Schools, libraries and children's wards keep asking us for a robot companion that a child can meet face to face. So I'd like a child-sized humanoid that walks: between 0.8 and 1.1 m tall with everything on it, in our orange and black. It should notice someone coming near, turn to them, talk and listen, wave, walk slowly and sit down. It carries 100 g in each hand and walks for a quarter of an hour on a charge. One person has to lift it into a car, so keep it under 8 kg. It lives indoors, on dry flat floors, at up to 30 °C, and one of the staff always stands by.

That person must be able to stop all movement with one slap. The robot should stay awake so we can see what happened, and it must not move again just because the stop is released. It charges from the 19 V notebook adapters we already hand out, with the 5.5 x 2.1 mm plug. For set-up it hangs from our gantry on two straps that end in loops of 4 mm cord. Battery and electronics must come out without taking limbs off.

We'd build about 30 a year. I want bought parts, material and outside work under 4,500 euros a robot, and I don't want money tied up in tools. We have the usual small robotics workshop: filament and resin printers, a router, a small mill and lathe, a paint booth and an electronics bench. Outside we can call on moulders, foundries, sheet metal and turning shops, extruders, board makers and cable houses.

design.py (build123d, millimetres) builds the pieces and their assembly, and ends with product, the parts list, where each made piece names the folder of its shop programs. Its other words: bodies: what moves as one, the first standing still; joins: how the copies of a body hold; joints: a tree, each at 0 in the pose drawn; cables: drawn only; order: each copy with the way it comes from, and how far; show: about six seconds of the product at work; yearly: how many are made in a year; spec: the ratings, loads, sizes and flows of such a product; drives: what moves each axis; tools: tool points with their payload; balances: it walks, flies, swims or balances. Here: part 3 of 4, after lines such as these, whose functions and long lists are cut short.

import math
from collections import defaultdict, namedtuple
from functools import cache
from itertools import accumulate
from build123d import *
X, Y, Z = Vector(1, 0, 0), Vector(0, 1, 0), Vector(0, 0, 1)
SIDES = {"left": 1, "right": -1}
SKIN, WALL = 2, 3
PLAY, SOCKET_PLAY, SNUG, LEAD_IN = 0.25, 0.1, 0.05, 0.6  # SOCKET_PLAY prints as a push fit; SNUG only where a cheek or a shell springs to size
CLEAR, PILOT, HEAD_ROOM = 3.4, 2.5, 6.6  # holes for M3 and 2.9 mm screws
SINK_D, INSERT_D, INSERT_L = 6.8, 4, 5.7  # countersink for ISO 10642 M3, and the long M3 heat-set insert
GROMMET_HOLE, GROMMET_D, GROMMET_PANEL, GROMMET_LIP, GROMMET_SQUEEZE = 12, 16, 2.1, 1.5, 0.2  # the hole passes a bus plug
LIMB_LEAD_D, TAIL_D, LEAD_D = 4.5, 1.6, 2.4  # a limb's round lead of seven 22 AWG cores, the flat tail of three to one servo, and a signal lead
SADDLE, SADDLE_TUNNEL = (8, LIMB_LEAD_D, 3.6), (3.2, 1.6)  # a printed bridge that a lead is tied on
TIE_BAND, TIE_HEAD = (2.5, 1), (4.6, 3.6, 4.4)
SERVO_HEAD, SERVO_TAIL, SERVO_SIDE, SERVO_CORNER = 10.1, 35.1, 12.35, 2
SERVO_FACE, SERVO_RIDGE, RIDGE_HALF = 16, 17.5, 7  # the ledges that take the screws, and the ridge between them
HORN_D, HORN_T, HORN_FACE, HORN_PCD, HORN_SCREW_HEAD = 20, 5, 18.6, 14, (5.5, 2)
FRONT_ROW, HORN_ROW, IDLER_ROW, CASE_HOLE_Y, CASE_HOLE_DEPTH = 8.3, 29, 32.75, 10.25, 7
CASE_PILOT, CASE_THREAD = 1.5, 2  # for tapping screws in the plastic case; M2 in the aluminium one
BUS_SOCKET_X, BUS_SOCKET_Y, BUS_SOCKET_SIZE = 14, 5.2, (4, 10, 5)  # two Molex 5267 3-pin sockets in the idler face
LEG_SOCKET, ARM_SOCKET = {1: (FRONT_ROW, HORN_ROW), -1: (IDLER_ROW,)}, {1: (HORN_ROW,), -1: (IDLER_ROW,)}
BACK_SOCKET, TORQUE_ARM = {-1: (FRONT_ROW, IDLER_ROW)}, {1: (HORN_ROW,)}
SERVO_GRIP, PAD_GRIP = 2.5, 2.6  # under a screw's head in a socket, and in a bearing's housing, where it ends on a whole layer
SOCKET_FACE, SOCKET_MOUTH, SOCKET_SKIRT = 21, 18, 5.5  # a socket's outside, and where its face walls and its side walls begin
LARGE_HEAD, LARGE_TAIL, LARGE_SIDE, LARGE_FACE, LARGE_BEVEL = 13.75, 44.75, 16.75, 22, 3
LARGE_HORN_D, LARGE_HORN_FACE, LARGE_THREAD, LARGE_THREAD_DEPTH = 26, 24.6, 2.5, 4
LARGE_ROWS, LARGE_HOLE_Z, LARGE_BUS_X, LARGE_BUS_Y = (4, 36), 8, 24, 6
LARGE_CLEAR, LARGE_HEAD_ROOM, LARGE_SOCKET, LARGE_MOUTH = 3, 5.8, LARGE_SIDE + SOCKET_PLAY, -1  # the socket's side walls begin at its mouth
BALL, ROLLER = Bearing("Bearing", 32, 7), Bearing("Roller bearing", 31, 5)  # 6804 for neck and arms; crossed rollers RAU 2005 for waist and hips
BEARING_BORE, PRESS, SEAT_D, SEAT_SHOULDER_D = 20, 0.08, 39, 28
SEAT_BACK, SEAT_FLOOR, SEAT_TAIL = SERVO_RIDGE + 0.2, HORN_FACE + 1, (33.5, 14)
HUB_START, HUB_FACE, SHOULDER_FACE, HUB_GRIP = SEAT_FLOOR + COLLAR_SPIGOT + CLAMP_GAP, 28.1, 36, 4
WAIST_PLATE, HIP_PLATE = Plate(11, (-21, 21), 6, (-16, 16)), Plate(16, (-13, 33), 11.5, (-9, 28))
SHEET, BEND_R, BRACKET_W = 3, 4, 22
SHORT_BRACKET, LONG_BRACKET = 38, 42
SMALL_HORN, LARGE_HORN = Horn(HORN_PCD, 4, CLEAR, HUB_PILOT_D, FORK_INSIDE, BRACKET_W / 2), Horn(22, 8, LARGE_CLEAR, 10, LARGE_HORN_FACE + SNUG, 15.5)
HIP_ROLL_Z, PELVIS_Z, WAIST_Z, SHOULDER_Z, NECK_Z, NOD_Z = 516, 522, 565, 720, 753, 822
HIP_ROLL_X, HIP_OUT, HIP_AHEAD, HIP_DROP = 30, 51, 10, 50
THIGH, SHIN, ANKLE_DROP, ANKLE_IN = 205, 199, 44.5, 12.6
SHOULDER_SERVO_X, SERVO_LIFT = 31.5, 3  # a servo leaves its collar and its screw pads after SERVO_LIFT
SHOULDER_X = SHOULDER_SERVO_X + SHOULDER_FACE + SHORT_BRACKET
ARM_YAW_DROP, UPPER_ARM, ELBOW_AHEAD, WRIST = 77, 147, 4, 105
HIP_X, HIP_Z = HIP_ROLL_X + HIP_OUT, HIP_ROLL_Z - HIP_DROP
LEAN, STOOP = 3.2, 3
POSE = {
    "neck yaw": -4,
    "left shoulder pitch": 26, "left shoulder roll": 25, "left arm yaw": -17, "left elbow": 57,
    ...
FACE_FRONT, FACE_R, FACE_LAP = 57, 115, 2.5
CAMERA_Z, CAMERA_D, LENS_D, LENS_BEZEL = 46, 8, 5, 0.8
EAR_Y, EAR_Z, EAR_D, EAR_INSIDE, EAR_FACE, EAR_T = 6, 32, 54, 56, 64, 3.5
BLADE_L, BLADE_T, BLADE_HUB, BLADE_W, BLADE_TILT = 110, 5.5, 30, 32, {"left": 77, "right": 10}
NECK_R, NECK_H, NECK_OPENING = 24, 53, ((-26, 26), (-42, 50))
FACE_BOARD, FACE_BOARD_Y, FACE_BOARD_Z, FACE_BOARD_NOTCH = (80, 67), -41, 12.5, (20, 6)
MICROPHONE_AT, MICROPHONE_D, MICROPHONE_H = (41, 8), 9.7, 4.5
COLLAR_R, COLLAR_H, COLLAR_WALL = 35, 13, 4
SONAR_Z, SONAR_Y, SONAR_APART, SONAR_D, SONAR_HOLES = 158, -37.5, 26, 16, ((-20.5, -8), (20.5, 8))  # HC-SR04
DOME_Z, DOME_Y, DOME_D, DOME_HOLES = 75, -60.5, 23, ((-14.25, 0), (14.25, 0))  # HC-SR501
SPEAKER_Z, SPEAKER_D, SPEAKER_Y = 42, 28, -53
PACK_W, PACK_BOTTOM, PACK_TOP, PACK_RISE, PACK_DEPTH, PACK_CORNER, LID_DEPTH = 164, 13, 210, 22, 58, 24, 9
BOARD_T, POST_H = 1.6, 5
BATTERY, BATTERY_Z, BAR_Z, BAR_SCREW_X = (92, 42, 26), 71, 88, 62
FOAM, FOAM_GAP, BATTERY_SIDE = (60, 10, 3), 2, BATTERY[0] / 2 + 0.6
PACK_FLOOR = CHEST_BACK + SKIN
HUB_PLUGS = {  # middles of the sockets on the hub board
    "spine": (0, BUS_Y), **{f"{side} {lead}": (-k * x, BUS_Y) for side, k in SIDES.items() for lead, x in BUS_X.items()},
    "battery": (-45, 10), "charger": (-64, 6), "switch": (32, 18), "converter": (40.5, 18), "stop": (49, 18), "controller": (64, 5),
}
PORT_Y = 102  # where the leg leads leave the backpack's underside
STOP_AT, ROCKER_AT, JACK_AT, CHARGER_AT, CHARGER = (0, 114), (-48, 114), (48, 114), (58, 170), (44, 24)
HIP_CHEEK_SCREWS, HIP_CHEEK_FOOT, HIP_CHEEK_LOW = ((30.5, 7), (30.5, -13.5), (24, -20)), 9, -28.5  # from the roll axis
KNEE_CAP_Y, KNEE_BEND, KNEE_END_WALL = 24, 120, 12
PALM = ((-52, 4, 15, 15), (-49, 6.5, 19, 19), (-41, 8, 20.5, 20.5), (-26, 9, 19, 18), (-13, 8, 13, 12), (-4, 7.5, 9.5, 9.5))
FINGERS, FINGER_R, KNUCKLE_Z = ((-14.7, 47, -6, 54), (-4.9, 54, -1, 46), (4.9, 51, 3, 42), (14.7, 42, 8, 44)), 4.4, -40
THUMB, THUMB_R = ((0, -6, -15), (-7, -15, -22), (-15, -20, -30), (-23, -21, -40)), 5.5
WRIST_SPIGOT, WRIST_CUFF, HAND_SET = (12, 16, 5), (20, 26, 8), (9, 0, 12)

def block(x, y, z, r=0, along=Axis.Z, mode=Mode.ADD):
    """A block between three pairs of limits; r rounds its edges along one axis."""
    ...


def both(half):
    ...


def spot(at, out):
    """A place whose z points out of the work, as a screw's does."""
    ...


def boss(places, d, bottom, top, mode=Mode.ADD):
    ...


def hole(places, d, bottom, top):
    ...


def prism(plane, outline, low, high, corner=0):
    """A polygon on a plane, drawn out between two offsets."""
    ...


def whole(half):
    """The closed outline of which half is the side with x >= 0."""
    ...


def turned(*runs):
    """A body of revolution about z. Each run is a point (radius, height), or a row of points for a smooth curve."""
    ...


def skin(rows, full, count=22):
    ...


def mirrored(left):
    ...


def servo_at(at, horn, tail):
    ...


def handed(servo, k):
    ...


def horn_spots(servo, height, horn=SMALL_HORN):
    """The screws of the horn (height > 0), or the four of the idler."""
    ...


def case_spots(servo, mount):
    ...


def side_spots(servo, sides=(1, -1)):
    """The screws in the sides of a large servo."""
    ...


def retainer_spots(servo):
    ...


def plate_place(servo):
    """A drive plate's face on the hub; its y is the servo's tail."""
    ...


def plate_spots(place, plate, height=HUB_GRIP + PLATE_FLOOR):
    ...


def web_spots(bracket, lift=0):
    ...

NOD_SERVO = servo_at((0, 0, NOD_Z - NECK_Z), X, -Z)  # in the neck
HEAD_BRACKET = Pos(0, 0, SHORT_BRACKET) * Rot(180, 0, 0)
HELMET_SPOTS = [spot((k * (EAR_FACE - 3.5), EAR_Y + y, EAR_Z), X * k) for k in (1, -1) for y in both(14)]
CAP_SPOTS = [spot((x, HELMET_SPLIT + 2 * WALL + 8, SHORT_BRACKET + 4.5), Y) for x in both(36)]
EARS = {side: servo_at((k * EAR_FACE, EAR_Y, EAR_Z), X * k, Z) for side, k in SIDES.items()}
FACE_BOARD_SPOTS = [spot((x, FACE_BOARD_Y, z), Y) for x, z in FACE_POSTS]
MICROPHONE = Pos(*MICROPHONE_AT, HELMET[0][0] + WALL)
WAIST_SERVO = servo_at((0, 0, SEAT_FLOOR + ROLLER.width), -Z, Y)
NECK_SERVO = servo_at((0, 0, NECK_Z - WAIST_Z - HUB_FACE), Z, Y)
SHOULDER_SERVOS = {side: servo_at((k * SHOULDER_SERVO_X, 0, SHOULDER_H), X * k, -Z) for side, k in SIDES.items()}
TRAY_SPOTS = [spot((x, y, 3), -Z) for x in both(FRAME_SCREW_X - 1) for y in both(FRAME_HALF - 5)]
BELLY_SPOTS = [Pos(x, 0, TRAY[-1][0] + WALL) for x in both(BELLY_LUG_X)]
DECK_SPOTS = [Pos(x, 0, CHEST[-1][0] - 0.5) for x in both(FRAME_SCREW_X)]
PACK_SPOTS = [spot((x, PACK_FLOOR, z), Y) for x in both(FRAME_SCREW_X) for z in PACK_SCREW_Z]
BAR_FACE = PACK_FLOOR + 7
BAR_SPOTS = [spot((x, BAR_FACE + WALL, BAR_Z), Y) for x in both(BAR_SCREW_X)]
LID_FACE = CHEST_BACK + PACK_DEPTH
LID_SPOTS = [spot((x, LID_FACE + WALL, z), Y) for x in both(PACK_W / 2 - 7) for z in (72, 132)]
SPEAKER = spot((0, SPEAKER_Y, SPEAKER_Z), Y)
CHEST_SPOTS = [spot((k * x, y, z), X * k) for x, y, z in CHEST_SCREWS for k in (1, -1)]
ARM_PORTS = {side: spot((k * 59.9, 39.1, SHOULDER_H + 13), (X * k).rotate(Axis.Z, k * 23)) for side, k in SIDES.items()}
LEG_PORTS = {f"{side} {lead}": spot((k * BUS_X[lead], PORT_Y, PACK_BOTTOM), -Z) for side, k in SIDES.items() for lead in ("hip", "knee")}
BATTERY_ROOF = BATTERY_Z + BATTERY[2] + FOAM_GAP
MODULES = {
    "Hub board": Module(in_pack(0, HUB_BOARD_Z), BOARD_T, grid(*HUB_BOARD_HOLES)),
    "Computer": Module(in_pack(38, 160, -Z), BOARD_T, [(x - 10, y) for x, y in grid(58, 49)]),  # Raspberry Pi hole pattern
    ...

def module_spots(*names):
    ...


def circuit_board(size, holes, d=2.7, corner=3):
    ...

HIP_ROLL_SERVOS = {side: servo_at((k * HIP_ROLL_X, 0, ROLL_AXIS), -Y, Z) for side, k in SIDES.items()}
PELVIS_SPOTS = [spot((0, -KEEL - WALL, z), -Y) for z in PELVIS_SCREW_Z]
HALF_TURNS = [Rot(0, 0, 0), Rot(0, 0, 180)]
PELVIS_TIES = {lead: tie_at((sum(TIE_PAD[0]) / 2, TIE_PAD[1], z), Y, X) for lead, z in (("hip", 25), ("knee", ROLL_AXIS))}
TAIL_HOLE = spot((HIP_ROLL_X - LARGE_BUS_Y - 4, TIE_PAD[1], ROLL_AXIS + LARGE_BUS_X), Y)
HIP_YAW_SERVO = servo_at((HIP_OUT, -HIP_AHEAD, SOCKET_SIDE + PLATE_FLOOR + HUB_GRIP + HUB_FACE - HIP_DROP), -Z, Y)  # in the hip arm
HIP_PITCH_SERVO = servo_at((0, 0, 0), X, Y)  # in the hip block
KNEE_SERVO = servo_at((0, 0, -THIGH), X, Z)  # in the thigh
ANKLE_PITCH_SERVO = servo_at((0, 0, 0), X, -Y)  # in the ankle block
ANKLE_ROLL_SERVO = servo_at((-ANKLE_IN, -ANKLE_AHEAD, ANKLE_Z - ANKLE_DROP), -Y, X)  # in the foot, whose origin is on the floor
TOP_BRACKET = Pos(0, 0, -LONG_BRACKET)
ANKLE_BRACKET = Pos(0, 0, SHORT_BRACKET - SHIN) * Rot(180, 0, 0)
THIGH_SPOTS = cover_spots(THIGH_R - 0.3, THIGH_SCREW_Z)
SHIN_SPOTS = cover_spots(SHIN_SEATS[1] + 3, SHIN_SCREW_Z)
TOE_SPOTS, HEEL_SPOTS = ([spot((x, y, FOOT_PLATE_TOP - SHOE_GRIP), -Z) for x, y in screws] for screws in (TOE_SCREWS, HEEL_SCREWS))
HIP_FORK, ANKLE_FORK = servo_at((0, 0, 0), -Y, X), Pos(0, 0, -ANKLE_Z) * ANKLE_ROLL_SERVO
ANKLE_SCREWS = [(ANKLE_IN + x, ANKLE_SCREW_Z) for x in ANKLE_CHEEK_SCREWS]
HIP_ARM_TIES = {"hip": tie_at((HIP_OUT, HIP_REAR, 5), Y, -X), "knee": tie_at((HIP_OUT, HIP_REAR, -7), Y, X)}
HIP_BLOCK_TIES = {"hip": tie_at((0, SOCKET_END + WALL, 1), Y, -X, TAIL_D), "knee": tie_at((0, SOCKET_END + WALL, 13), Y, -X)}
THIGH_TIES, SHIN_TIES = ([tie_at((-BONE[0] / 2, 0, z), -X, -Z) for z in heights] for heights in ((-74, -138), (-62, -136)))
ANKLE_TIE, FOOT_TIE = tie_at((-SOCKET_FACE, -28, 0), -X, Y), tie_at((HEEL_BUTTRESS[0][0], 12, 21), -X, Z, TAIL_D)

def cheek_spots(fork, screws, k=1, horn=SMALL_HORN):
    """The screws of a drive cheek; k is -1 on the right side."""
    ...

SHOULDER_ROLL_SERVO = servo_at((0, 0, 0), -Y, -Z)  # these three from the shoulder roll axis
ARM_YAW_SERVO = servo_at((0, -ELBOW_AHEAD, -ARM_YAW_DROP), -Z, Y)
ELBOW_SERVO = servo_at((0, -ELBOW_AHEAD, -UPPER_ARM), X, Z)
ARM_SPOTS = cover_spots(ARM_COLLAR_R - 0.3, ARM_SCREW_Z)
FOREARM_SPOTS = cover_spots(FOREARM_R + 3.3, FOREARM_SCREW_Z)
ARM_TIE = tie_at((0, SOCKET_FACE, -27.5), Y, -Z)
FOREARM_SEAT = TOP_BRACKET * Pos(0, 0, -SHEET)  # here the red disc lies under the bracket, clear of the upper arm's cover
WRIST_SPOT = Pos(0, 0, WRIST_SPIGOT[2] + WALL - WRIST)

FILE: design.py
def finger(path, radius):
    """A tapering finger with two knuckles and a round tip."""
    line = Edge.make_spline([Vector(p) for p in path])
    tip = radius * 0.85 / line.length
    sizes = [(0, 1), (0.2, 1.02), (0.34, 0.94), (0.47, 1), (0.6, 0.89), (0.72, 0.93),
             (1 - 1.6 * tip, 0.86), (1 - 0.8 * tip, 0.83), (1 - 0.35 * tip, 0.64), (1 - 0.1 * tip, 0.37), (1, 0.12)]
    rings = [Wire.make_circle(radius * size, Plane(line @ t, x_dir=(line % t).cross(Y), z_dir=line % t)) for t, size in sizes]
    return Solid.make_loft(rings)


def make_left_hand():
    """One rigid piece, the palm turned to the body and the fingers slightly curled."""
    x, y, depth = WRIST_SPIGOT
    with BuildPart() as hand:
        with Locations(Rot(*HAND_SET)):
            add(skin(PALM, (2.8, 2.8), 14))
            for across, length, spread, curl in FINGERS:
                path = [Vector(0, across, KNUCKLE_Z)]
                for joint in range(4):
                    path.append(path[-1] + (-Z * length / 4).rotate(Axis.Y, curl * joint / 3).rotate(Axis.X, spread))
                add(finger(path, FINGER_R))
            add(finger(THUMB, THUMB_R))
        block(both(WRIST_CUFF[0] / 2), both(WRIST_CUFF[1] / 2), (-WRIST_CUFF[2], 0), 7)
        block(both(x / 2), both(y / 2), (0, depth), 2.2)
        chamfer(hand.edges().group_by(Axis.Z)[-1], LEAD_IN)
        hole([Pos(0, 0, depth)], PILOT, -12, 0)
    return hand.part


def make_right_hand():
    return mirrored(make_left_hand())


# ---------------------------------------------------------------- Bought parts


@cache
def make_servo_case(screw_hole=CASE_PILOT):
    """Holds the motor, four steel spur stages, two ball bearings, a 12-bit magnetic encoder and the driver."""
    with BuildPart() as case:
        block((-SERVO_HEAD, SERVO_TAIL), both(SERVO_SIDE), both(SERVO_FACE), SERVO_CORNER)
        block((0, SERVO_TAIL - 1), both(RIDGE_HALF), (0, SERVO_RIDGE), SERVO_CORNER)
        block((SOCKET_MOUTH, SERVO_TAIL - 1), both(RIDGE_HALF), (-SERVO_RIDGE, 0), SERVO_CORNER)
        hole([Pos(), Rot(180, 0, 0)], HORN_D + 0.6, HORN_FACE - HORN_T - 0.2, SERVO_RIDGE)
        Hole(6.1 / 2)
        hole(case_spots(Pos(), LEG_SOCKET | BACK_SOCKET), screw_hole, -SERVO_GRIP - CASE_HOLE_DEPTH, 0)
        with Locations(*((BUS_SOCKET_X, y, -SERVO_FACE) for y in both(BUS_SOCKET_Y))):
            Box(*BUS_SOCKET_SIZE, align=(Align.CENTER, Align.CENTER, Align.MIN), mode=Mode.SUBTRACT)
    return case.part


@cache
def make_servo_output(idler=True):
    """The splined shaft with its horn and, on hinges, the idler disc at the other end; each with the head of its centre screw."""
    faces = (1, -1) if idler else (1,)
    with BuildPart() as output:
        boss([Pos()], 6, HORN_T - HORN_FACE, HORN_FACE - HORN_T)
        for face in faces:
            boss([spot((0, 0, face * HORN_FACE), Z * face)], HORN_D, -HORN_T, 0)
            boss([spot((0, 0, face * HORN_FACE), Z * face)], HORN_SCREW_HEAD[0], 0, HORN_SCREW_HEAD[1])
            hole(horn_spots(Pos(), face * HORN_FACE), 3, -HORN_T, 0)
    return output.part


def make_large_servo_case():
    """Holds a coreless motor, steel spur stages, two ball bearings, a 12-bit magnetic encoder and a driver with a current limit."""
    with BuildPart() as case:
        block((-LARGE_HEAD, LARGE_TAIL), both(LARGE_SIDE), both(LARGE_FACE))
        chamfer(case.edges().filter_by(Axis.Z), LARGE_BEVEL)
        hole([Pos(), Rot(180, 0, 0)], LARGE_HORN_D + 0.4, LARGE_HORN_FACE - LARGE_THREAD_DEPTH - 0.2, LARGE_FACE)
        Hole(8.1 / 2)
        hole(side_spots(Pos()), LARGE_THREAD, LARGE_SIDE - LARGE_SOCKET - WALL - LARGE_THREAD_DEPTH, 0)
        with Locations(*((LARGE_BUS_X, y, -LARGE_FACE) for y in both(LARGE_BUS_Y))):
            Box(*BUS_SOCKET_SIZE, align=(Align.CENTER, Align.CENTER, Align.MIN), mode=Mode.SUBTRACT)
    return case.part


def make_large_servo_output():
    with BuildPart() as output:
        boss([Pos()], 8, *both(LARGE_HORN_FACE - LARGE_THREAD_DEPTH))
        for face in (1, -1):
            boss([spot((0, 0, face * LARGE_HORN_FACE), Z * face)], LARGE_HORN_D, -LARGE_THREAD_DEPTH, 0)
            hole(horn_spots(Pos(), face * LARGE_HORN_FACE, LARGE_HORN), LARGE_THREAD, -LARGE_THREAD_DEPTH, 0)
    return output.part


def tapped(places, d, pitch, top, depth):
    return [{"male": False, "d": d, "pitch": pitch, "from": (place * Pos(0, 0, top)).position, "to": (place * Pos(0, 0, top - depth)).position} for place in places]


def ring(inside, outside, length):
    with BuildPart() as part:
        boss([Pos()], outside, 0, length)
        Hole(inside / 2)
    return part.part


def make_bearing_inner():
    return ring(BEARING_BORE, 23.8, BALL.width)


def make_bearing_outer():
    return ring(24.3, BALL.outside, BALL.width)


def make_roller_bearing_inner():
    return ring(BEARING_BORE, 25.2, ROLLER.width)


def make_roller_bearing_outer():
    return ring(25.7, ROLLER.outside, ROLLER.width)


def make_insert(length=4):
    with BuildPart() as insert:
        boss([Pos()], INSERT_D, -length, 0)
        Hole(3 / 2)
    return insert.part


def make_countersunk_screw():
    """ISO 10642 M3x8, from the top of its head."""
    with BuildPart() as screw:
        add(turned((0, -8), (1.2, -8), (1.5, -7.7), (1.5, -1.86), (3.36, 0), (0, 0)))
        with BuildSketch():
            RegularPolygon(1, 6, major_radius=False)
        extrude(amount=-1.3, mode=Mode.SUBTRACT)
    return screw.part

def pan_screw(d, length, head, height, point=0.0):
    """A cross-recessed pan head; a tapping screw has a point."""
    with BuildPart() as screw:
        add(turned((0, -length), (0.3 if point else d / 2 - 0.3, -length), (d / 2, (point or 0.3) - length), (d / 2, 0), (head / 2, 0),
                   (head / 2, 0.45 * height), (0.3 * head, height), (0, height)))
        with Locations(Rot(0, 0, 0), Rot(0, 0, 90)):
            block(both(0.25 * head), both(0.06 * head), (0.4 * height, height), mode=Mode.SUBTRACT)
    return screw.part


SCREWS = {  # name: standard, diameter, length, head's diameter and height, point
    "Servo screw": ("ISO7045 M2x8", 2, 8, 4, 1.6),
    "Servo tapping screw": ("TAPPING 2x8", 2, 8, 3.8, 1.66, 1.6),
    "Large servo screw": ("ISO7045 M2.5x6", 2.5, 6, 5, 2.1),
    "Horn screw": ("ISO7045 M3x10", 3, 10, 5.6, 2.4),
    "Fork screw": ("ISO7045 M3x8", 3, 8, 5.6, 2.4),
    "Bracket screw": ("ISO7045 M3x12", 3, 12, 5.6, 2.4),
    "Hub screw": ("ISO7045 M3x18", 3, 18, 5.6, 2.4),
    "Shoulder screw": ("ISO7045 M3x25", 3, 25, 5.6, 2.4),
    "Cover screw": ("TAPPING 2.9x9.5", 2.9, 9.5, 5.5, 2.4, 2.3),
    "Frame screw": ("TAPPING 2.9x13", 2.9, 13, 5.5, 2.4, 2.3),
    "Ear screw": ("TAPPING 2.9x19", 2.9, 19, 5.5, 2.4, 2.3),
    "Board screw": ("TAPPING 2.2x6.5", 2.2, 6.5, 4.2, 1.8, 1.8),
    "Sensor screw": ("TAPPING 1.7x6", 1.7, 6, 3.2, 1.4, 1.4),
}


def make_screw(name):
    return pan_screw(*SCREWS[name][1:])


def module(name, size, parts, **holes):
    """A bought circuit board under z = 0, and its larger parts as limits in x, y and z."""
    with BuildPart() as board:
        extrude(circuit_board(size, MODULES[name].holes, **holes), -BOARD_T)
        for limits in parts:
            block(*limits)
    return board.part


def make_computer():
    ports = [((24, 44), (y - 7.5, y + 7.5), (0, 15)) for y in (-18, 0, 18)]
    return module("Computer", (85, 56), [*ports, ((-35.5, 15.5), (22, 27), (0, 8.5)), ((-20, -5), (-4, 11), (0, 6)), ((-35, -27), (-28, -22), (0, 3))])


def make_motion_controller():
    return module("Motion controller", (40, 60), [(both(7), both(7), (0, 1.6)), ((-19, -14), (-22, 20), (0, 8.5)), ((14, 19), (-20, 22), (0, 8.5)), (both(4), (24, 30), (0, 3))])


def make_converter():
    return module("Converter", (50, 26), [(both(7), both(7), (0, 9)), ((-25, -17), (-9, 3), (0, 9)), ((17, 25), (-3, 9), (0, 9))])


def make_charger():
    return module("Charger", CHARGER, [(both(6), both(6), (0, 7)), ((-22, -14), both(5), (0, 9)), ((14, 22), both(5), (0, 9))])


def make_amplifier():
    return module("Amplifier", (24, 26), [(both(3), both(3), (0, 1.2)), ((-10, 2), (-12, -6), (0, 8)), ((-3, 10), (8, 11), (0, 8))])


def make_inertial_sensor():
    return module("Inertial sensor", (21, 16), [(both(2), (-2, 2), (0, 1)), (both(8), (-7.5, -5), (0, 6))])


SONAR_CAN, SONAR_MESH_D = 12, 13


def make_sonar():
    with BuildPart() as sonar:
        add(module("Sonar", (45, 20), [(both(5), (-10, -6), (0, 6))], d=2, corner=0.5))
        for x in both(SONAR_APART / 2):
            boss([Pos(x, 0)], SONAR_D, -BOARD_T - SONAR_CAN, -BOARD_T)
            hole([Pos(x, 0)], SONAR_MESH_D, -BOARD_T - SONAR_CAN, 1.5 - BOARD_T - SONAR_CAN)
    return sonar.part


def make_sonar_mesh():
    """The black mesh in the mouth of each transducer."""
    with BuildPart() as mesh:
        boss([Pos()], SONAR_MESH_D, -1, 0)
    return mesh.part


def make_infrared_sensor():
    r, base = DOME_D / 2, -BOARD_T - 4.5
    with BuildPart() as sensor:
        add(module("Infrared sensor", (32, 24), [(both(9), (-9, 11), (0, 7))], d=2, corner=0.5))
        boss([Pos()], DOME_D, base, -BOARD_T)
        with Locations((0, 0, base)):
            Sphere(r, -90, 0, align=None)
    return sensor.part


def make_battery():
    with BuildPart() as battery:
        block(both(BATTERY[0] / 2), (-BATTERY[1], 0), (0, BATTERY[2]), 3, Axis.X)
    return battery.part


def make_speaker():
    with BuildPart() as speaker:
        add(turned((0, 2.5), (SPEAKER_D / 2 - 3, 0.5), (SPEAKER_D / 2 - 3, 0), (SPEAKER_D / 2, 0), (SPEAKER_D / 2, 3.5), (8, 6), (8, 10), (0, 10)))
    return speaker.part


def make_camera():
    with BuildPart() as camera:
        boss([Pos()], CAMERA_D, 0, 9)
        block(both(8), (-4, 7), (9, 11.5))
    return camera.part


def make_microphone():
    with BuildPart() as capsule:
        boss([Pos()], MICROPHONE_D, 0, MICROPHONE_H)
    return capsule.part


def make_stop_button():
    """The panel's face is z = 0."""
    with BuildPart() as button:
        add(turned((0, -SKIN - 12), (11, -SKIN - 12), (11, 0), (14, 0), (14, 3), (9, 3), (9, 8), (15, 8), (15, 12), (11, 15), (0, 16)))
        block(both(7.5), both(7.5), (-40, -SKIN - 12))
    return button.part


def make_stop_button_nut():
    return ring(22, 28, 5)


def make_rocker_switch():
    with BuildPart() as switch:
        block(both(9.5), both(6.35), (-11, 0))
        block(both(10.5), both(7.5), (0, 2))
        block(both(3.9), both(2.4), (-17.1, -11))
        add(prism(Plane.XZ, whole([(10.2, -SKIN - 0.1), (9.4, -8)]), -3, 3))  # its two spring barbs
        add(prism(Plane.XZ, [(-8.3, 2), (8.3, 2), (8.3, 5), (-8.3, 3)], -5, 5))
    return switch.part


def make_grommet():
    """Slit, so that it goes round a lead that has its plugs on; it grips the lead and snaps into the hole. The panel's face is z = 0."""
    bore, waist, rim = (LIMB_LEAD_D - GROMMET_SQUEEZE) / 2, GROMMET_HOLE / 2, GROMMET_D / 2
    with BuildPart() as grommet:
        add(turned((bore, GROMMET_LIP), (rim - 1, GROMMET_LIP), (rim, 0), (waist, 0), (waist, -GROMMET_PANEL), (waist + 0.8, -GROMMET_PANEL),
                   (waist - 0.5, -GROMMET_PANEL - GROMMET_LIP), (bore, -GROMMET_PANEL - GROMMET_LIP)))
    return grommet.part


def make_cable_tie(d):
    """Drawn tight round a saddle's bridge and a lead of thickness d, and cut off at its head. The wall is z = 0."""
    (_, width, height), (band, thick), under = SADDLE, TIE_BAND, SADDLE_TUNNEL[1] - SOCKET_PLAY
    with BuildSketch() as inside:
        Polygon(*whole([(width / 2, under), (width / 2, height + d)]), align=None)
        fillet(vertices().group_by(Axis.Y)[-1], 0.45 * d)
    with BuildPart() as tie:
        extrude(Plane.YZ * (offset(inside.sketch, thick, mode=Mode.PRIVATE) - inside.sketch), band / 2, both=True)
        block(both(TIE_HEAD[0] / 2), (width / 2 + thick / 2, width / 2 + thick + TIE_HEAD[1]), (under, under + TIE_HEAD[2]), 0.5)
    return tie.part


def make_charging_socket():
    with BuildPart() as jack:
        add(turned((0, -13), (3.25, -13), (3.25, -8), (4, -8), (4, 0), (5, 0), (5, 2), (2.9, 2), (2.9, -7), (1, -7), (1, 0), (0, 0)))
    return jack.part


def make_socket_nut():
    with BuildPart() as nut:
        with BuildSketch():
            RegularPolygon(13 / 2, 6, major_radius=False)
            Circle(4, mode=Mode.SUBTRACT)
        extrude(amount=4)
    return nut.part


# ---------------------------------------------------------------- The axes

Joint = namedtuple("Joint", "on moves at axis range servo case_on")
STAND = {"pelvis": Pos(0, 0, PELVIS_Z), "torso": Pos(0, 0, WAIST_Z), "neck": Pos(0, 0, NECK_Z), "head": Pos(0, 0, NOD_Z)}  # each link's origin, standing straight
JOINTS = {}


def hinge(name, on, moves, axis, limits, case_on, servo):
    """An axis is that of its servo, whose place is given in the link that carries the case."""
    place = STAND[case_on] * servo
    JOINTS[name] = Joint(on, moves, place.position, axis, limits, place, case_on)


hinge("waist", "pelvis", "torso", Z, (-30, 30), "torso", WAIST_SERVO)
hinge("neck yaw", "torso", "neck", Z, (-75, 75), "torso", NECK_SERVO)
hinge("neck pitch", "neck", "head", X, (-25, 25), "neck", NOD_SERVO)
for side, k in SIDES.items():
    shoulder, hip = Pos(k * SHOULDER_X, 0, SHOULDER_Z), Pos(k * HIP_X, -HIP_AHEAD, HIP_Z)
    origins = {"shoulder": shoulder, "upper arm": shoulder, "elbow drum": shoulder, "forearm": shoulder * Pos(ELBOW_SERVO.position),
               "hip arm": Pos(k * HIP_ROLL_X, 0, HIP_ROLL_Z), "hip block": hip, "thigh": hip, "shin": hip * Pos(0, 0, -THIGH),
               "ankle block": hip * Pos(0, 0, -THIGH - SHIN), "foot": hip * Pos(0, 0, -HIP_Z)}
    STAND.update({f"{side} {link}": origin for link, origin in origins.items()})
    for name, on, moves, axis, limits, case_on, servo in (
        ("shoulder pitch", "torso", "shoulder", -X, (-60, 120), "torso", SHOULDER_SERVOS["left"]),
        ("shoulder roll", "shoulder", "upper arm", -Y * k, (16.5, 115), "upper arm", SHOULDER_ROLL_SERVO),
        ("arm yaw", "upper arm", "elbow drum", Z * k, (-90, 90), "upper arm", ARM_YAW_SERVO),
        ("elbow", "elbow drum", "forearm", -X, (0, 90), "elbow drum", ELBOW_SERVO),
        ("hip roll", "pelvis", "hip arm", -Y * k, (-15, 30), "pelvis", HIP_ROLL_SERVOS["left"]),
        ("hip yaw", "hip arm", "hip block", Z * k, (-30, 30), "hip arm", HIP_YAW_SERVO),
        ("hip pitch", "hip block", "thigh", -X, (-45, 100), "hip block", HIP_PITCH_SERVO),
        ("knee", "thigh", "shin", X, (-10, KNEE_BEND), "thigh", KNEE_SERVO),
        ("ankle pitch", "shin", "ankle block", -X, (-35, 45), "ankle block", ANKLE_PITCH_SERVO),
        ("ankle roll", "ankle block", "foot", -Y * k, (-20, 20), "foot", ANKLE_ROLL_SERVO),
    ):
        on, moves, case_on = (link if link in STAND else f"{side} {link}" for link in (on, moves, case_on))
        hinge(f"{side} {name}", on, moves, axis, limits, case_on, handed(servo, k))


def posed():
    moved = {"pelvis": Rot(STOOP, 0, 0) * Rot(0, -LEAN, 0)}
    for name, joint in JOINTS.items():
        if "ankle" in name:
            up = Plane(moved[joint.on].inverse()).z_dir
            POSE[name] = math.degrees(math.atan2(up.dot(joint.axis.cross(Z)), up.Z))
        turn = Location((0, 0, 0), tuple(joint.axis), POSE.get(name, 0))
        moved[joint.moves] = moved[joint.on] * Pos(joint.at) * turn * Pos(-joint.at)
    lowest = min((moved[f"{side} foot"] * STAND[f"{side} foot"]).position.Z for side in SIDES)
    middle = (moved["pelvis"] * STAND["pelvis"]).position
    return {link: Pos(-middle.X, -middle.Y, -lowest) * place for link, place in moved.items()}


MOVED = posed()
FRAME = {link: MOVED[link] * STAND[link] for link in STAND}


def point(link, at):
    return (FRAME[link] * Pos(at)).position


def way(link, along):
    return point(link, along) - point(link, (0, 0, 0))


# ---------------------------------------------------------------- Putting it together

PLACES, BODIES, JOINS, DRIVES = defaultdict(list), {link: [] for link in STAND}, [], {}
HINGED = ("neck pitch", "shoulder roll", "elbow", "hip roll", "hip pitch", "knee", "ankle pitch", "ankle roll")
STRONG, LARGE = ("waist", "hip", "knee", "ankle"), ("hip roll", "knee")


def copy(piece, link, place=Pos()):
    """Sets one more copy of a piece on a link, and gives its name."""
    PLACES[piece].append(FRAME[link] * place)
    BODIES[link].append(name := f"{piece}-{len(PLACES[piece])}")
    return name


def put(names, link, come, travel):
    return {"put": [names] if isinstance(names, str) else names, "from": way(link, come), "travel": travel}


def fit(piece, link, come=Z, travel=60, place=Pos(), join=None):
    """The step that brings a piece in; join is (how, the other copy)."""
    name = copy(piece, link, place)
    if join:
        JOINS.append([name, join[1], join[0]])
    return put(name, link, come, travel)


def last(piece):
    return f"{piece}-{len(PLACES[piece])}"


def drive_in(screw, link, spots, travel=30):
    """Steps for screws, those that point the same way together."""
    steps = defaultdict(list)
    for place in spots:
        steps[tuple(round(v, 4) + 0 for v in Plane(place).z_dir)].append(copy(screw, link, place))
    return [put(names, link, come, travel) for come, names in steps.items()]


def group(name, *steps):
    return {"group": name, "steps": list(steps)}


def servo_of(joint, link):
    """A joint's servo as seen from one of its links."""
    return STAND[link].inverse() * JOINTS[joint].servo


def driven_by(joint):
    j = JOINTS[joint]
    return j.moves if j.case_on == j.on else j.on


def strong(joint):
    return any(word in joint for word in STRONG)


def fit_servo(joint, mount, *path):
    """A servo with its horn, brought in along a path that is given from its place outward; its screws; and a hinge's two spacers."""
    link, other = JOINTS[joint].case_on, driven_by(joint)
    kind, screw = ("Leg servo", "Servo screw") if strong(joint) else ("Arm servo", "Servo tapping screw")
    hinged = joint.endswith(HINGED)
    servo, output = servo_of(joint, link), servo_of(joint, other)
    DRIVES[joint] = [copy(f"{kind} case", link, servo), copy(f"{kind} {'horns' if hinged else 'horn'}", other, output)]
    spacers = [output * spot((0, 0, face * HORN_FACE), Z * face) for face in (1, -1) if hinged]
    return [{"put": DRIVES[joint], "path": [way(link, move) for move in path]}, *drive_in(screw, link, case_spots(servo, mount), 15),
            *(fit("Horn spacer", other, Plane(place).z_dir, 6, place, ("glue", DRIVES[joint][1])) for place in spacers)]


def fit_large_servo(joint, come, sides=(1, -1)):
    """Its horn and its idler stand clear of the socket, and need no spacers."""
    link, other = JOINTS[joint].case_on, driven_by(joint)
    servo = servo_of(joint, link)
    DRIVES[joint] = [copy("Large servo case", link, servo), copy("Large servo horns", other, servo_of(joint, other))]
    return [put(DRIVES[joint], link, come, 55), *drive_in("Large servo screw", link, side_spots(servo, sides), 20)]


def tie_place(tie, k):
    """On the right side a tie is turned end for end, so that its head lies as in a mirror."""
    return handed(tie[0], k) * Rot(0, 0, 90 - 90 * k)


def fit_ties(link, host, k, *ties):
    names = [copy("Lead tie" if tie[1] == LIMB_LEAD_D else "Tail tie", link, tie_place(tie, k)) for tie in ties]
    JOINS.extend([name, host, "tie"] for name in names)
    return [{"put": [name], "in_place": "tied"} for name in names]


def fit_inserts(link, spots, grip, host, travel=15):
    """The knurled inserts are melted in with a hot tip, not pressed cold"""
    steps = drive_in("Long insert", link, [place * Pos(0, 0, -grip) for place in spots], travel)
    JOINS.extend([name, host, "press"] for step in steps for name in step["put"])
    return steps


def fit_bearing(joint, housing, *aside):
    """The bearing is pressed into the empty housing; then the collar goes into it from behind, to centre the servo that follows."""
    link, other, bearing = JOINTS[joint].case_on, driven_by(joint), ROLLER if strong(joint) else BALL
    servo, output, seat = servo_of(joint, link), servo_of(joint, other), Pos(0, 0, SEAT_FLOOR)
    rings = [copy(f"{bearing.name} outer ring", link, servo * seat), copy(f"{bearing.name} inner ring", other, output * seat)]
    JOINS.append([rings[0], housing, "press"])
    steps = [put(rings, link, Plane(servo).z_dir, 25)]
    if bearing is ROLLER:
        steps = [*fit_inserts(link, retainer_spots(servo), SHEET, housing), *steps,
                 fit("Bearing retainer", link, Plane(servo).z_dir, 15, servo * seat * Pos(0, 0, bearing.width)), *drive_in("Countersunk screw", link, retainer_spots(servo), 15)]
    return [*steps, {"put": [copy("Horn collar", other, output * Pos(0, 0, HORN_FACE))], "path": [way(link, move) for move in (-Plane(servo).z_dir * 30, *aside)]}]


def fit_hub(joint, hub="Joint hub"):
    link = driven_by(joint)
    servo = servo_of(joint, link)
    return fit(hub, link, Plane(servo).z_dir, 30, servo * Pos(0, 0, HUB_START))


def fit_plate(piece, plate, joint):
    link = driven_by(joint)
    place = plate_place(servo_of(joint, link))
    return [fit(piece, link, Z, 15, place), *drive_in("Countersunk screw", link, plate_spots(place, plate), 55)]


def fit_cheek(piece, link, fork, screws, k, host, horn=SMALL_HORN):
    (x, y, z), spots = (fork * Pos(0, 0, horn.inside)).position, cheek_spots(fork, screws, k, horn)
    return [*fit_inserts(link, spots, SHEET, host), fit(piece, link, -Y, 15, servo_at((k * x, y, z), -Y, X)), *drive_in("Countersunk screw", link, spots, 15)]


def hub_screws(joint, screw="Hub screw", height=HUB_FACE + HUB_GRIP, travel=40, horn=SMALL_HORN):
    link = driven_by(joint)
    return drive_in(screw, link, horn_spots(servo_of(joint, link), height, horn), travel)


def horn_screws(joint):
    screw, horn = ("Large servo screw", LARGE_HORN) if joint.endswith(LARGE) else ("Horn screw", SMALL_HORN)
    return [step for face in (1, -1) for step in hub_screws(joint, screw, face * (horn.inside + SHEET), 15, horn)]


def top_bracket(link, core, lower="Long bracket", upper="Clamp disc", seat=TOP_BRACKET):
    """The bracket at the upper end of a thigh, shin or forearm and its red clamp disc, one on the other on the core's seat."""
    return [*fit_inserts(link, web_spots(seat), SHEET, last(core), 45),
            fit(lower, link, Z, 70, seat), fit(upper, link, Z, 70, seat * Pos(0, 0, SHEET)),
            *drive_in("Bracket screw", link, web_spots(seat, SHEET), 70)]


def fit_module(name, link="torso", travel=70, screw="Board screw"):
    place = MODULES[name].place
    return [fit(name, link, Plane(place).z_dir, travel, place * Pos(0, 0, -BOARD_T * (name == "Hub board"))), *drive_in(screw, link, module_spots(name), 20)]


def fit_grommets(ports, panel):
    return [fit("Grommet", "torso", Plane(port).z_dir, 10, port, ("snap", panel)) for port in ports.values()]


def build_leg(side, k):
    hand, s = side.capitalize(), side + " "
    foot, ankle, shin, thigh, hip_block, hip_arm = (s + link for link in ("foot", "ankle block", "shin", "thigh", "hip block", "hip arm"))
    return [
        group(s + "ankle", fit(f"{hand} ankle block", ankle), *fit_cheek(f"{hand} ankle cheek", ankle, ANKLE_FORK, ANKLE_SCREWS, k, f"{hand} ankle block-1")),
        group(s + "foot",
              fit(f"{hand} foot plate", foot), fit("Sole pad", foot, -Z, 10, join=("glue", f"{hand} foot plate-1")),
              *fit_servo(s + "ankle roll", LEG_SOCKET, -X * k * 65), put(f"@{s}ankle", ankle, Z, 50), *horn_screws(s + "ankle roll"),
              fit("Toe cap", foot, Z, 60), *drive_in("Cover screw", foot, TOE_SPOTS), *fit_servo(s + "ankle pitch", LEG_SOCKET, Y * 80)),
        group(s + "shin",
              fit("Shin core", shin), *top_bracket(shin, "Shin core", "Knee bracket"), *fit_inserts(shin, web_spots(ANKLE_BRACKET), SHEET, last("Shin core")),
              fit("Short bracket", shin, -Z, 20, ANKLE_BRACKET), *drive_in("Fork screw", shin, web_spots(ANKLE_BRACKET), 60),
              *fit_ties(shin, last("Shin core"), k, *SHIN_TIES), fit("Shin cover", shin, -Z, 200), *drive_in("Cover screw", shin, SHIN_SPOTS)),
        group(s + "thigh",
              fit("Thigh core", thigh), *top_bracket(thigh, "Thigh core"), *fit_large_servo(s + "knee", -Z),
              *fit_ties(thigh, last("Thigh core"), k, *THIGH_TIES), fit(f"{hand} thigh cover", thigh, Z, 190), *drive_in("Cover screw", thigh, THIGH_SPOTS)),
        group(s + "hip block", fit("Hip block", hip_block), *fit_plate("Hip plate", HIP_PLATE, s + "hip yaw")),
        group(s + "leg",
              fit(f"{hand} hip arm", hip_arm), *fit_cheek(f"{hand} hip cheek", hip_arm, HIP_FORK, HIP_CHEEK_SCREWS, k, f"{hand} hip arm-1", LARGE_HORN),
              *fit_bearing(s + "hip yaw", f"{hand} hip arm-1"), *fit_servo(s + "hip yaw", TORQUE_ARM, Z * 50), fit_hub(s + "hip yaw", "Drive hub"),
              put(f"@{s}hip block", hip_block, -Z, 20), *hub_screws(s + "hip yaw", travel=20), *fit_servo(s + "hip pitch", LEG_SOCKET, -Y * 70),
              put(f"@{s}thigh", thigh, -Z, 60), *horn_screws(s + "hip pitch"),
              put(f"@{s}shin", shin, -Z, 60), *horn_screws(s + "knee"),
              put(f"@{s}foot", shin, -Z, 60), *horn_screws(s + "ankle pitch"),
              *fit_ties(hip_arm, f"{hand} hip arm-1", k, *HIP_ARM_TIES.values()), *fit_ties(hip_block, last("Hip block"), k, *HIP_BLOCK_TIES.values()),
              *fit_ties(ankle, f"{hand} ankle block-1", k, ANKLE_TIE), *fit_ties(foot, f"{hand} foot plate-1", k, FOOT_TIE),
              fit("Heel cup", foot, Y, 90), *drive_in("Cover screw", foot, HEEL_SPOTS)),
        put(f"@{s}leg", hip_arm, X * k, 90), *horn_screws(s + "hip roll"),
    ]


def build_arm(side, k):
    hand, s = side.capitalize(), side + " "
    shoulder, upper, drum, forearm = (s + link for link in ("shoulder", "upper arm", "elbow drum", "forearm"))
    return [
        group(s + "hand", fit("Wrist cap", forearm), fit(f"{hand} hand", forearm, -Z, 20, Pos(0, 0, -WRIST)), *drive_in("Frame screw", forearm, [WRIST_SPOT])),
        group(s + "forearm",
              fit("Forearm core", forearm), *top_bracket(forearm, "Forearm core", "Clamp disc", "Long bracket", FOREARM_SEAT), fit("Forearm cover", forearm, -Z, 80),
              put(f"@{s}hand", forearm, -Z, 30), *drive_in("Frame screw", forearm, FOREARM_SPOTS)),
        group(s + "arm",
              fit("Upper arm core", upper), *fit_servo(s + "shoulder roll", BACK_SOCKET, Z * 40),
              *fit_bearing(s + "arm yaw", last("Upper arm core"), Y * 60), *fit_servo(s + "arm yaw", TORQUE_ARM, Z * SERVO_LIFT, Y * 70), fit_hub(s + "arm yaw"),
              fit("Elbow drum", drum, -Z, 20), *hub_screws(s + "arm yaw", travel=60), *fit_servo(s + "elbow", ARM_SOCKET, -Z * 60),
              put(f"@{s}forearm", forearm, -Z, 60), *horn_screws(s + "elbow"),
              fit(f"{hand} upper arm cover", upper, Z, 160), *drive_in("Cover screw", upper, ARM_SPOTS)),
        fit_hub(s + "shoulder pitch", "Shoulder hub"),
        fit("Short bracket", shoulder, X * k, 20, servo_at((-k * SHORT_BRACKET, 0, 0), X * k, Y)),
        *hub_screws(s + "shoulder pitch", "Shoulder screw", SHOULDER_FACE + SHEET, 70),
        put(f"@{s}arm", shoulder, X * k, 80), *horn_screws(s + "shoulder roll"), *fit_ties(upper, last("Upper arm core"), k, ARM_TIE),
    ]


def build_torso():
    t = "torso"
    return [
        group("waist",
              fit("Waist tray", t), *fit_bearing("waist", "Waist tray-1"), *fit_servo("waist", TORQUE_ARM, Z * 40), *fit_module("Inertial sensor", travel=30),
              group("belly", fit("Belly band", t), fit("Speaker", t, Y, 20, SPEAKER, ("glue", "Belly band-1"))),
              put("@belly", t, Z, 60), *drive_in("Cover screw", t, BELLY_SPOTS, 55)),
        group("chest front", fit("Chest front", t), *sonar(), *fit_module("Infrared sensor", travel=25, screw="Sensor screw")),
        group("chest back", fit("Chest back", t), *fit_grommets(ARM_PORTS, "Chest back-1")),
        group("torso",
              fit("Torso frame", t), fit("Battery pad", t, -Z, 10, Pos(0, 36, BATTERY_ROOF - FOAM[2]), ("glue", "Torso frame-1")),
              *(step for joint in ("neck yaw", "left shoulder pitch", "right shoulder pitch") for step in fit_bearing(joint, "Torso frame-1")),
              *fit_servo("neck yaw", TORQUE_ARM, -Z * SERVO_LIFT, Y * 90), *fit_module("Amplifier"),
              put("@waist", t, -Z, 80), *drive_in("Frame screw", t, TRAY_SPOTS),
              put("@chest back", t, Y, 70), *drive_in("Cover screw", t, DECK_SPOTS),
              *(step for side, k in SIDES.items() for step in shoulder_drive(f"{side} shoulder pitch", k)),
              put("@chest front", t, -Y, 80), *drive_in("Cover screw", t, CHEST_SPOTS), fit_hub("waist", "Drive hub")),
        put("@torso", t, Z, 30), *hub_screws("waist", travel=70),
    ]


def shoulder_drive(joint, k):
    """A shoulder servo goes in and out by the open chest front, past the neck servo."""
    return fit_servo(joint, TORQUE_ARM, -X * k * SERVO_LIFT, -Y * 2, -Y * 60 + Z * 20)


def sonar():
    step, *screws = fit_module("Sonar", travel=25, screw="Sensor screw")
    step["put"] += [copy("Sonar mesh", "torso", MODULES["Sonar"].place * Pos(x, 0, 1.5 - BOARD_T - SONAR_CAN)) for x in both(SONAR_APART / 2)]
    return [step, *screws]


def build_backpack():
    t, outer = "torso", LID_FACE + LID_DEPTH
    on_lid = lambda at, depth=0: servo_at((at[0], outer - depth, at[1]), Y, X)
    return [
        group("backpack", fit("Backpack", t), *fit_grommets(LEG_PORTS, "Backpack-1"),
              # the knurled inserts are melted in with a hot tip, not pressed cold
              *(fit("Insert", t, Y, 70, place * Pos(0, 0, -WALL), ("press", "Backpack-1")) for place in LID_SPOTS + BAR_SPOTS)),
        put("@backpack", t, Y, 30), *drive_in("Frame screw", t, PACK_SPOTS, 80),
        *fit_module("Hub board"), *fit_module("Computer"), *fit_module("Motion controller"), *fit_module("Converter"),
        fit("Battery", t, Y, 110, Pos(0, PACK_FLOOR, BATTERY_Z)),
        group("bar", fit("Battery bar", t, place=servo_at((0, BAR_FACE + WALL, BAR_Z), Y, X)),
              fit("Battery pad", t, -Y, 10, servo_at((0, PACK_FLOOR + FOAM_GAP, BAR_Z), -Y, X), ("glue", "Battery bar-1"))),
        put("@bar", t, Y, 70), *drive_in("Fork screw", t, BAR_SPOTS, 70),
        group("lid", fit("Backpack lid", t), *fit_module("Charger", travel=30),
              fit("Stop button", t, Y, 50, on_lid(STOP_AT)), fit("Stop button nut", t, -Y, 45, on_lid(STOP_AT, SKIN + 5)),
              fit("Logic switch", t, Y, 25, on_lid(ROCKER_AT), ("snap", "Backpack lid-1")),
              fit("Charging socket", t, Y, 20, on_lid(JACK_AT)), fit("Socket nut", t, -Y, 20, on_lid(JACK_AT, SKIN + 4))),
        put("@lid", t, Y, 50), *drive_in("Fork screw", t, LID_SPOTS),
    ]


def build_head():
    h = "head"
    steps = [
        fit_hub("neck yaw"), fit("Neck", "neck", Z, 30), *hub_screws("neck yaw", travel=70), *fit_servo("neck pitch", ARM_SOCKET, Z * 40),
        group("head frame", fit("Head frame", h), fit("Short bracket", h, -Z, 20, HEAD_BRACKET), *drive_in("Frame screw", h, web_spots(HEAD_BRACKET), 60)),
        put("@head frame", h, Z, 40), *horn_screws("neck pitch"),
        group("face", fit("Face panel", h), fit("Face diffuser", h, Y, 25, join=("glue", "Face panel-1")),
              fit("Camera", h, Y, 20, servo_at((0, SKIN - FACE_FRONT, CAMERA_Z), Y, -X), ("glue", "Face panel-1")),
              fit("Face board", h, Y, 20, servo_at((0, FACE_BOARD_Y, FACE_BOARD_Z), -Y, X)), *drive_in("Board screw", h, FACE_BOARD_SPOTS)),
        group("helmet", fit("Helmet", h), put("@face", h, Y, 100), fit("Microphone", h, Z, 10, MICROPHONE, ("glue", "Helmet-1"))),
        put("@helmet", h, -Y, 70), *drive_in("Frame screw", h, HELMET_SPOTS),
        fit("Helmet back", h, Y, 40), *drive_in("Cover screw", h, CAP_SPOTS, 50),
    ]
    JOINS.append(["Face panel-1", "Helmet-1", "glue"])
    for side, k in SIDES.items():
        ear, tilt = EARS[side], Rot(0, 0, -k * BLADE_TILT[side])
        blade = ear * tilt * (Pos(0, 0, EAR_T + BLADE_T) * Rot(180, 0, 0) if k > 0 else Pos(0, 0, EAR_T))
        steps += [fit("Ear disc", h, X * k, 20, ear), fit("Ear blade", h, X * k, 20, blade), fit("Ear cap", h, X * k, 20, ear * Pos(0, 0, EAR_T + BLADE_T)),
                  *drive_in("Ear screw", h, [ear * Pos(0, 0, EAR_T + BLADE_T + 2)])]
    return steps


ORDER = [fit("Pelvis frame", "pelvis"), *fit_plate("Waist plate", WAIST_PLATE, "waist")]
for side, k in SIDES.items():
    ORDER += fit_large_servo(f"{side} hip roll", -Z, (-k,))
ORDER += build_torso()
for side, k in SIDES.items():
    ORDER += build_leg(side, k)
for cover, turn, come in zip(("Pelvis cover", "Pelvis back"), HALF_TURNS, (-Y, Y)):
    ORDER += [fit(cover, "pelvis", come, 70), *drive_in("Cover screw", "pelvis", [turn * place for place in PELVIS_SPOTS])]
for side, k in SIDES.items():
    ORDER += fit_ties("pelvis", "Pelvis back-1", k, *PELVIS_TIES.values()) + build_arm(side, k)
ORDER += build_head() + build_backpack()


# ---------------------------------------------------------------- Cables

HIP_LOOP = {"left": ([(54, 64, 25), (80, 68, -14), (124, 66, -20)], 45), "right": ([(84, 62, 22), (84, 26, 78), (114, 2, 68)], 24)}  # its corners, and its last straight run
SHOULDER_LOOP = {"left": ([(98, 54, 180)], (20, 58, 24)), "right": ([(94, 50, 140), (94, 88, 126)], (0, 76, -22))}  # corners on the torso, and one on the shoulder
ANKLE_LOOP = {"left": (58, 22), "right": (74, 14)}  # how far the slack stands out from the leg, and over the ankle
PLUG_DEPTH, WINDOW_ROWS, COLLAR_GAP_R = 3, (108.5, 119), (NECK_R + COLLAR_R - COLLAR_WALL) / 2
LIMB_BEND = 15


def cable(d, *corners, finish="black rubber", radius=0):
    """A cable along corners of (link, point), each rounded as far as its two runs allow."""
    links, points = zip(*((link, point(link, at)) for link, at in corners))
    runs = [b - a for a, b in zip(points, points[1:])]
    ways = [run.normalized() for run in runs]
    turns = [math.radians(u.get_angle(v)) for u, v in zip(ways, ways[1:])]
    wanted = [0, *((radius or 4 * d) * math.tan(turn / 2) for turn in turns), 0]
    share = [run.length / max(a + b, run.length) for run, a, b in zip(runs, wanted, wanted[1:])]
    through = [[links[0], points[0], ways[0]]]
    for k, (u, v, turn) in enumerate(zip(ways, ways[1:], turns), 1):
        cut = wanted[k] * min(share[k - 1], share[k])
        crown = [((v - u).normalized() * cut * math.tan(turn / 4), (u + v).normalized())] if turn > 1 else []
        for shift, along in [(-u * cut, u), *crown, (v * cut, v)]:
            if min((points[k] + shift - other).length for other in (through[-1][1], points[-1])) > 1:
                through.append([links[k], points[k] + shift, along])
    return {"d": d, "finish": finish, "through": [*through, [links[-1], points[-1], ways[-1]]]}


def twin(d, apart, *corners):
    """A red and a black core side by side."""
    return [cable(d, *((link, Vector(at) + apart * k / 2) for link, at in corners), finish=f"{colour} rubber") for k, colour in ((1, "red"), (-1, "black"))]


def via(link, *points, k=1):
    return [(link, (k * x, y, z)) for x, y, z in points]

def out_of(joint, socket, reach=11):
    """From inside one of a servo's two bus sockets, 1 or -1, straight out. The right side mirrors the left."""
    x, y, face = (LARGE_BUS_X, LARGE_BUS_Y, LARGE_FACE) if joint.endswith(LARGE) else (BUS_SOCKET_X, BUS_SOCKET_Y, SERVO_FACE)
    link, y = JOINTS[joint].case_on, y * socket * SIDES.get(joint.split()[0], 1)
    return [(link, (servo_of(joint, link) * Pos(x, y, -face - h)).position) for h in (-PLUG_DEPTH, reach)]


def into(joint, socket, reach=11):
    return out_of(joint, socket, reach)[::-1]


def tied(link, tie, k, *along):
    """Points on the straight run through a tie, so far from its middle."""
    place, d = tie
    return via(link, *(tuple((place * Pos(x, 0, SADDLE[2] + d / 2)).position) for x in along), k=k)


def off_board(name, at, *heights):
    return [("torso", (MODULES[name].place * Pos(*at, h)).position) for h in heights]


def off_hub(plug, reach, aside=0):
    x, y = HUB_PLUGS[plug]
    return off_board("Hub board", (x - aside, y), 1, reach)


def collar_gap(link, angle, z):
    """A point between the neck and the collar, so many degrees from the back."""
    return link, Vector(0, COLLAR_GAP_R, z).rotate(Axis.Z, -angle)


def through_port(port, inside, outside):
    return [("torso", (port * Pos(0, 0, h)).position) for h in (-inside, outside)]


def to_leg(lead, drop):
    """From the hub board, and down through a grommet in the backpack's underside."""
    return [*off_hub(lead, PORT_Y - PACK_FLOOR - POST_H - BOARD_T), through_port(LEG_PORTS[lead], 0, drop)[1]]


def round_battery(plug, k, aside, side_x, y, window_x, row=WINDOW_ROWS[0]):
    """From the hub board up the backpack's side, clear of the battery's way out, to the cable window."""
    start = off_hub(plug, y - PACK_FLOOR - POST_H - BOARD_T, k * aside)
    x = k * start[1][1].X
    return [*start, *via("torso", *[(x, y, 58), (side_x, y, 62)] * (abs(x - side_x) > 1), (side_x, y, row), (window_x, y, row), k=k)]


def leg_cables(side, k):
    """Each leg has two leads, tied down on every link, with a loop of slack at each joint. Under a tie a lead forks into a servo's tail and the lead that goes on."""
    s, (out, up) = side + " ", ANKLE_LOOP[side]
    arm, hip, thigh, shin, ankle, foot = (s + link for link in ("hip arm", "hip block", "thigh", "shin", "ankle block", "foot"))
    (hole_x, _, hole_z), (hip_loop, run) = TAIL_HOLE.position, HIP_LOOP[side]
    return [
        cable(LIMB_LEAD_D, *to_leg(s + "hip", 64), *via("pelvis", (6, 66, -8), k=k), *tied("pelvis", PELVIS_TIES["hip"], k, -29, 0), radius=LIMB_BEND),
        cable(LIMB_LEAD_D, *tied("pelvis", PELVIS_TIES["hip"], k, 0, 8), *via("pelvis", *hip_loop, k=k), *tied(arm, HIP_ARM_TIES["hip"], k, -run, 4), radius=LIMB_BEND),
        cable(TAIL_D, *tied("pelvis", PELVIS_TIES["hip"], k, 0, -6), *via("pelvis", (hole_x, 63, hole_z), (hole_x, 44, hole_z), k=k), *into(s + "hip roll", 1, 13)),
        cable(TAIL_D, *tied(arm, HIP_ARM_TIES["hip"], k, 0, -10), *via(arm, (60, 34.5, 22), k=k), *into(s + "hip yaw", 1, 8)),
        cable(TAIL_D, *tied(arm, HIP_ARM_TIES["hip"], k, 0, -7), *via(arm, (72, 48, 0), k=k), *via(hip, (28, 56, 1), k=k),
              *tied(hip, HIP_BLOCK_TIES["hip"], k, -16, 26), *into(s + "hip pitch", 1, 10)),
        cable(LIMB_LEAD_D, *to_leg(s + "knee", 94), *via("pelvis", (15, 66, -38), k=k), *tied("pelvis", PELVIS_TIES["knee"], k, -20, 25),
              *tied(arm, HIP_ARM_TIES["knee"], k, -21, 31), *tied(hip, HIP_BLOCK_TIES["knee"], k, -31, 31),
              *via(hip, (-31, -10, 7), k=k), *via(thigh, (-28.5, 0, -42), k=k), *tied(thigh, THIGH_TIES[0], k, -14), *tied(thigh, THIGH_TIES[1], k, 0), radius=LIMB_BEND),
        cable(LIMB_LEAD_D, *tied(thigh, THIGH_TIES[1], k, 0, 9), *via(thigh, (-26, 0, -173), (-33, 0, -187), k=k),
              *via(shin, (-34, -12, 0), (-30.3, 0, -22), (-30.3, 0, -38), k=k),
              *tied(shin, SHIN_TIES[0], k, -9), *tied(shin, SHIN_TIES[1], k, 22), *via(shin, (-32, 0, -184), (-out, 0, -184), k=k),
              *via(ankle, (-out, -42, up), k=k), *tied(ankle, ANKLE_TIE, k, -20, 4), radius=LIMB_BEND),
        cable(TAIL_D, *tied(thigh, THIGH_TIES[1], k, 0, 7), *via(thigh, (-26, -7, -156), (-27, -7, -172), k=k), *into(s + "knee", 1, 7)),
        cable(TAIL_D, *tied(ankle, ANKLE_TIE, k, 0, 7), *into(s + "ankle pitch", 1, 11)),
        cable(TAIL_D, *tied(ankle, ANKLE_TIE, k, 0, 7), *via(ankle, (-32, -8, -8), (-32, 22, -12), k=k), *via(foot, (6, 24, 52), k=k),
              *tied(foot, FOOT_TIE, k, 14, -9), *into(s + "ankle roll", -1, 6)),
    ]


def arm_cables(side, k):
    """The shoulder pitch servo has a flat lead of its own. The other three share a round one as far as the tie on the upper arm."""
    s, low, upper, (loop, turning) = side + " ", WINDOW_ROWS[0], side + " upper arm", SHOULDER_LOOP[side]
    return [
        cable(TAIL_D, *round_battery(s + "arm", k, -3, 52, 95, 12.5), *via("torso", (12.5, 44, low), (8, -5, 124), k=k), *into(s + "shoulder pitch", -1, 7.5)),
        cable(LIMB_LEAD_D, *round_battery(s + "arm", k, 2, 57, 99, 18, low - 5), *via("torso", (18, 40, low + 1), (22, 23, 168), k=k),
              *through_port(ARM_PORTS[side], 20, 22), *via("torso", *loop, k=k), *via(s + "shoulder", turning, k=k),
              *via(upper, (0, 46, -2), k=k), *tied(upper, ARM_TIE, k, -12, 4), radius=LIMB_BEND),
        cable(TAIL_D, *tied(upper, ARM_TIE, k, 0, -6), *into(s + "shoulder roll", -1, 12)),
        cable(TAIL_D, *tied(upper, ARM_TIE, k, 0, 12), *via(upper, (5, 18, -41), k=k), *into(s + "arm yaw", 1, 19)),
        cable(TAIL_D, *tied(upper, ARM_TIE, k, 0, 12), *via(upper, (-4, 16, -41), (-4, 16, -53), (-7, 27, -56), (-21.5, 22.5, -61), (-17, 26, -103), (-30, 8, -103), (-30, 8, -70), k=k),
              *via(s + "elbow drum", (-21, -23, -70), (-31, -4, -112), k=k), *into(s + "elbow", 1, 13)),
    ]


def from_head(angle, x):
    """Down between the neck and the collar, and out through the cable window into the backpack."""
    return [collar_gap("neck", angle, 34), collar_gap("torso", angle, NECK_Z - WAIST_Z - 16),
            *via("torso", (angle / 2, 43 - abs(angle) / 4, 158), (x, 41, 146), (x, 41, WINDOW_ROWS[1]))]
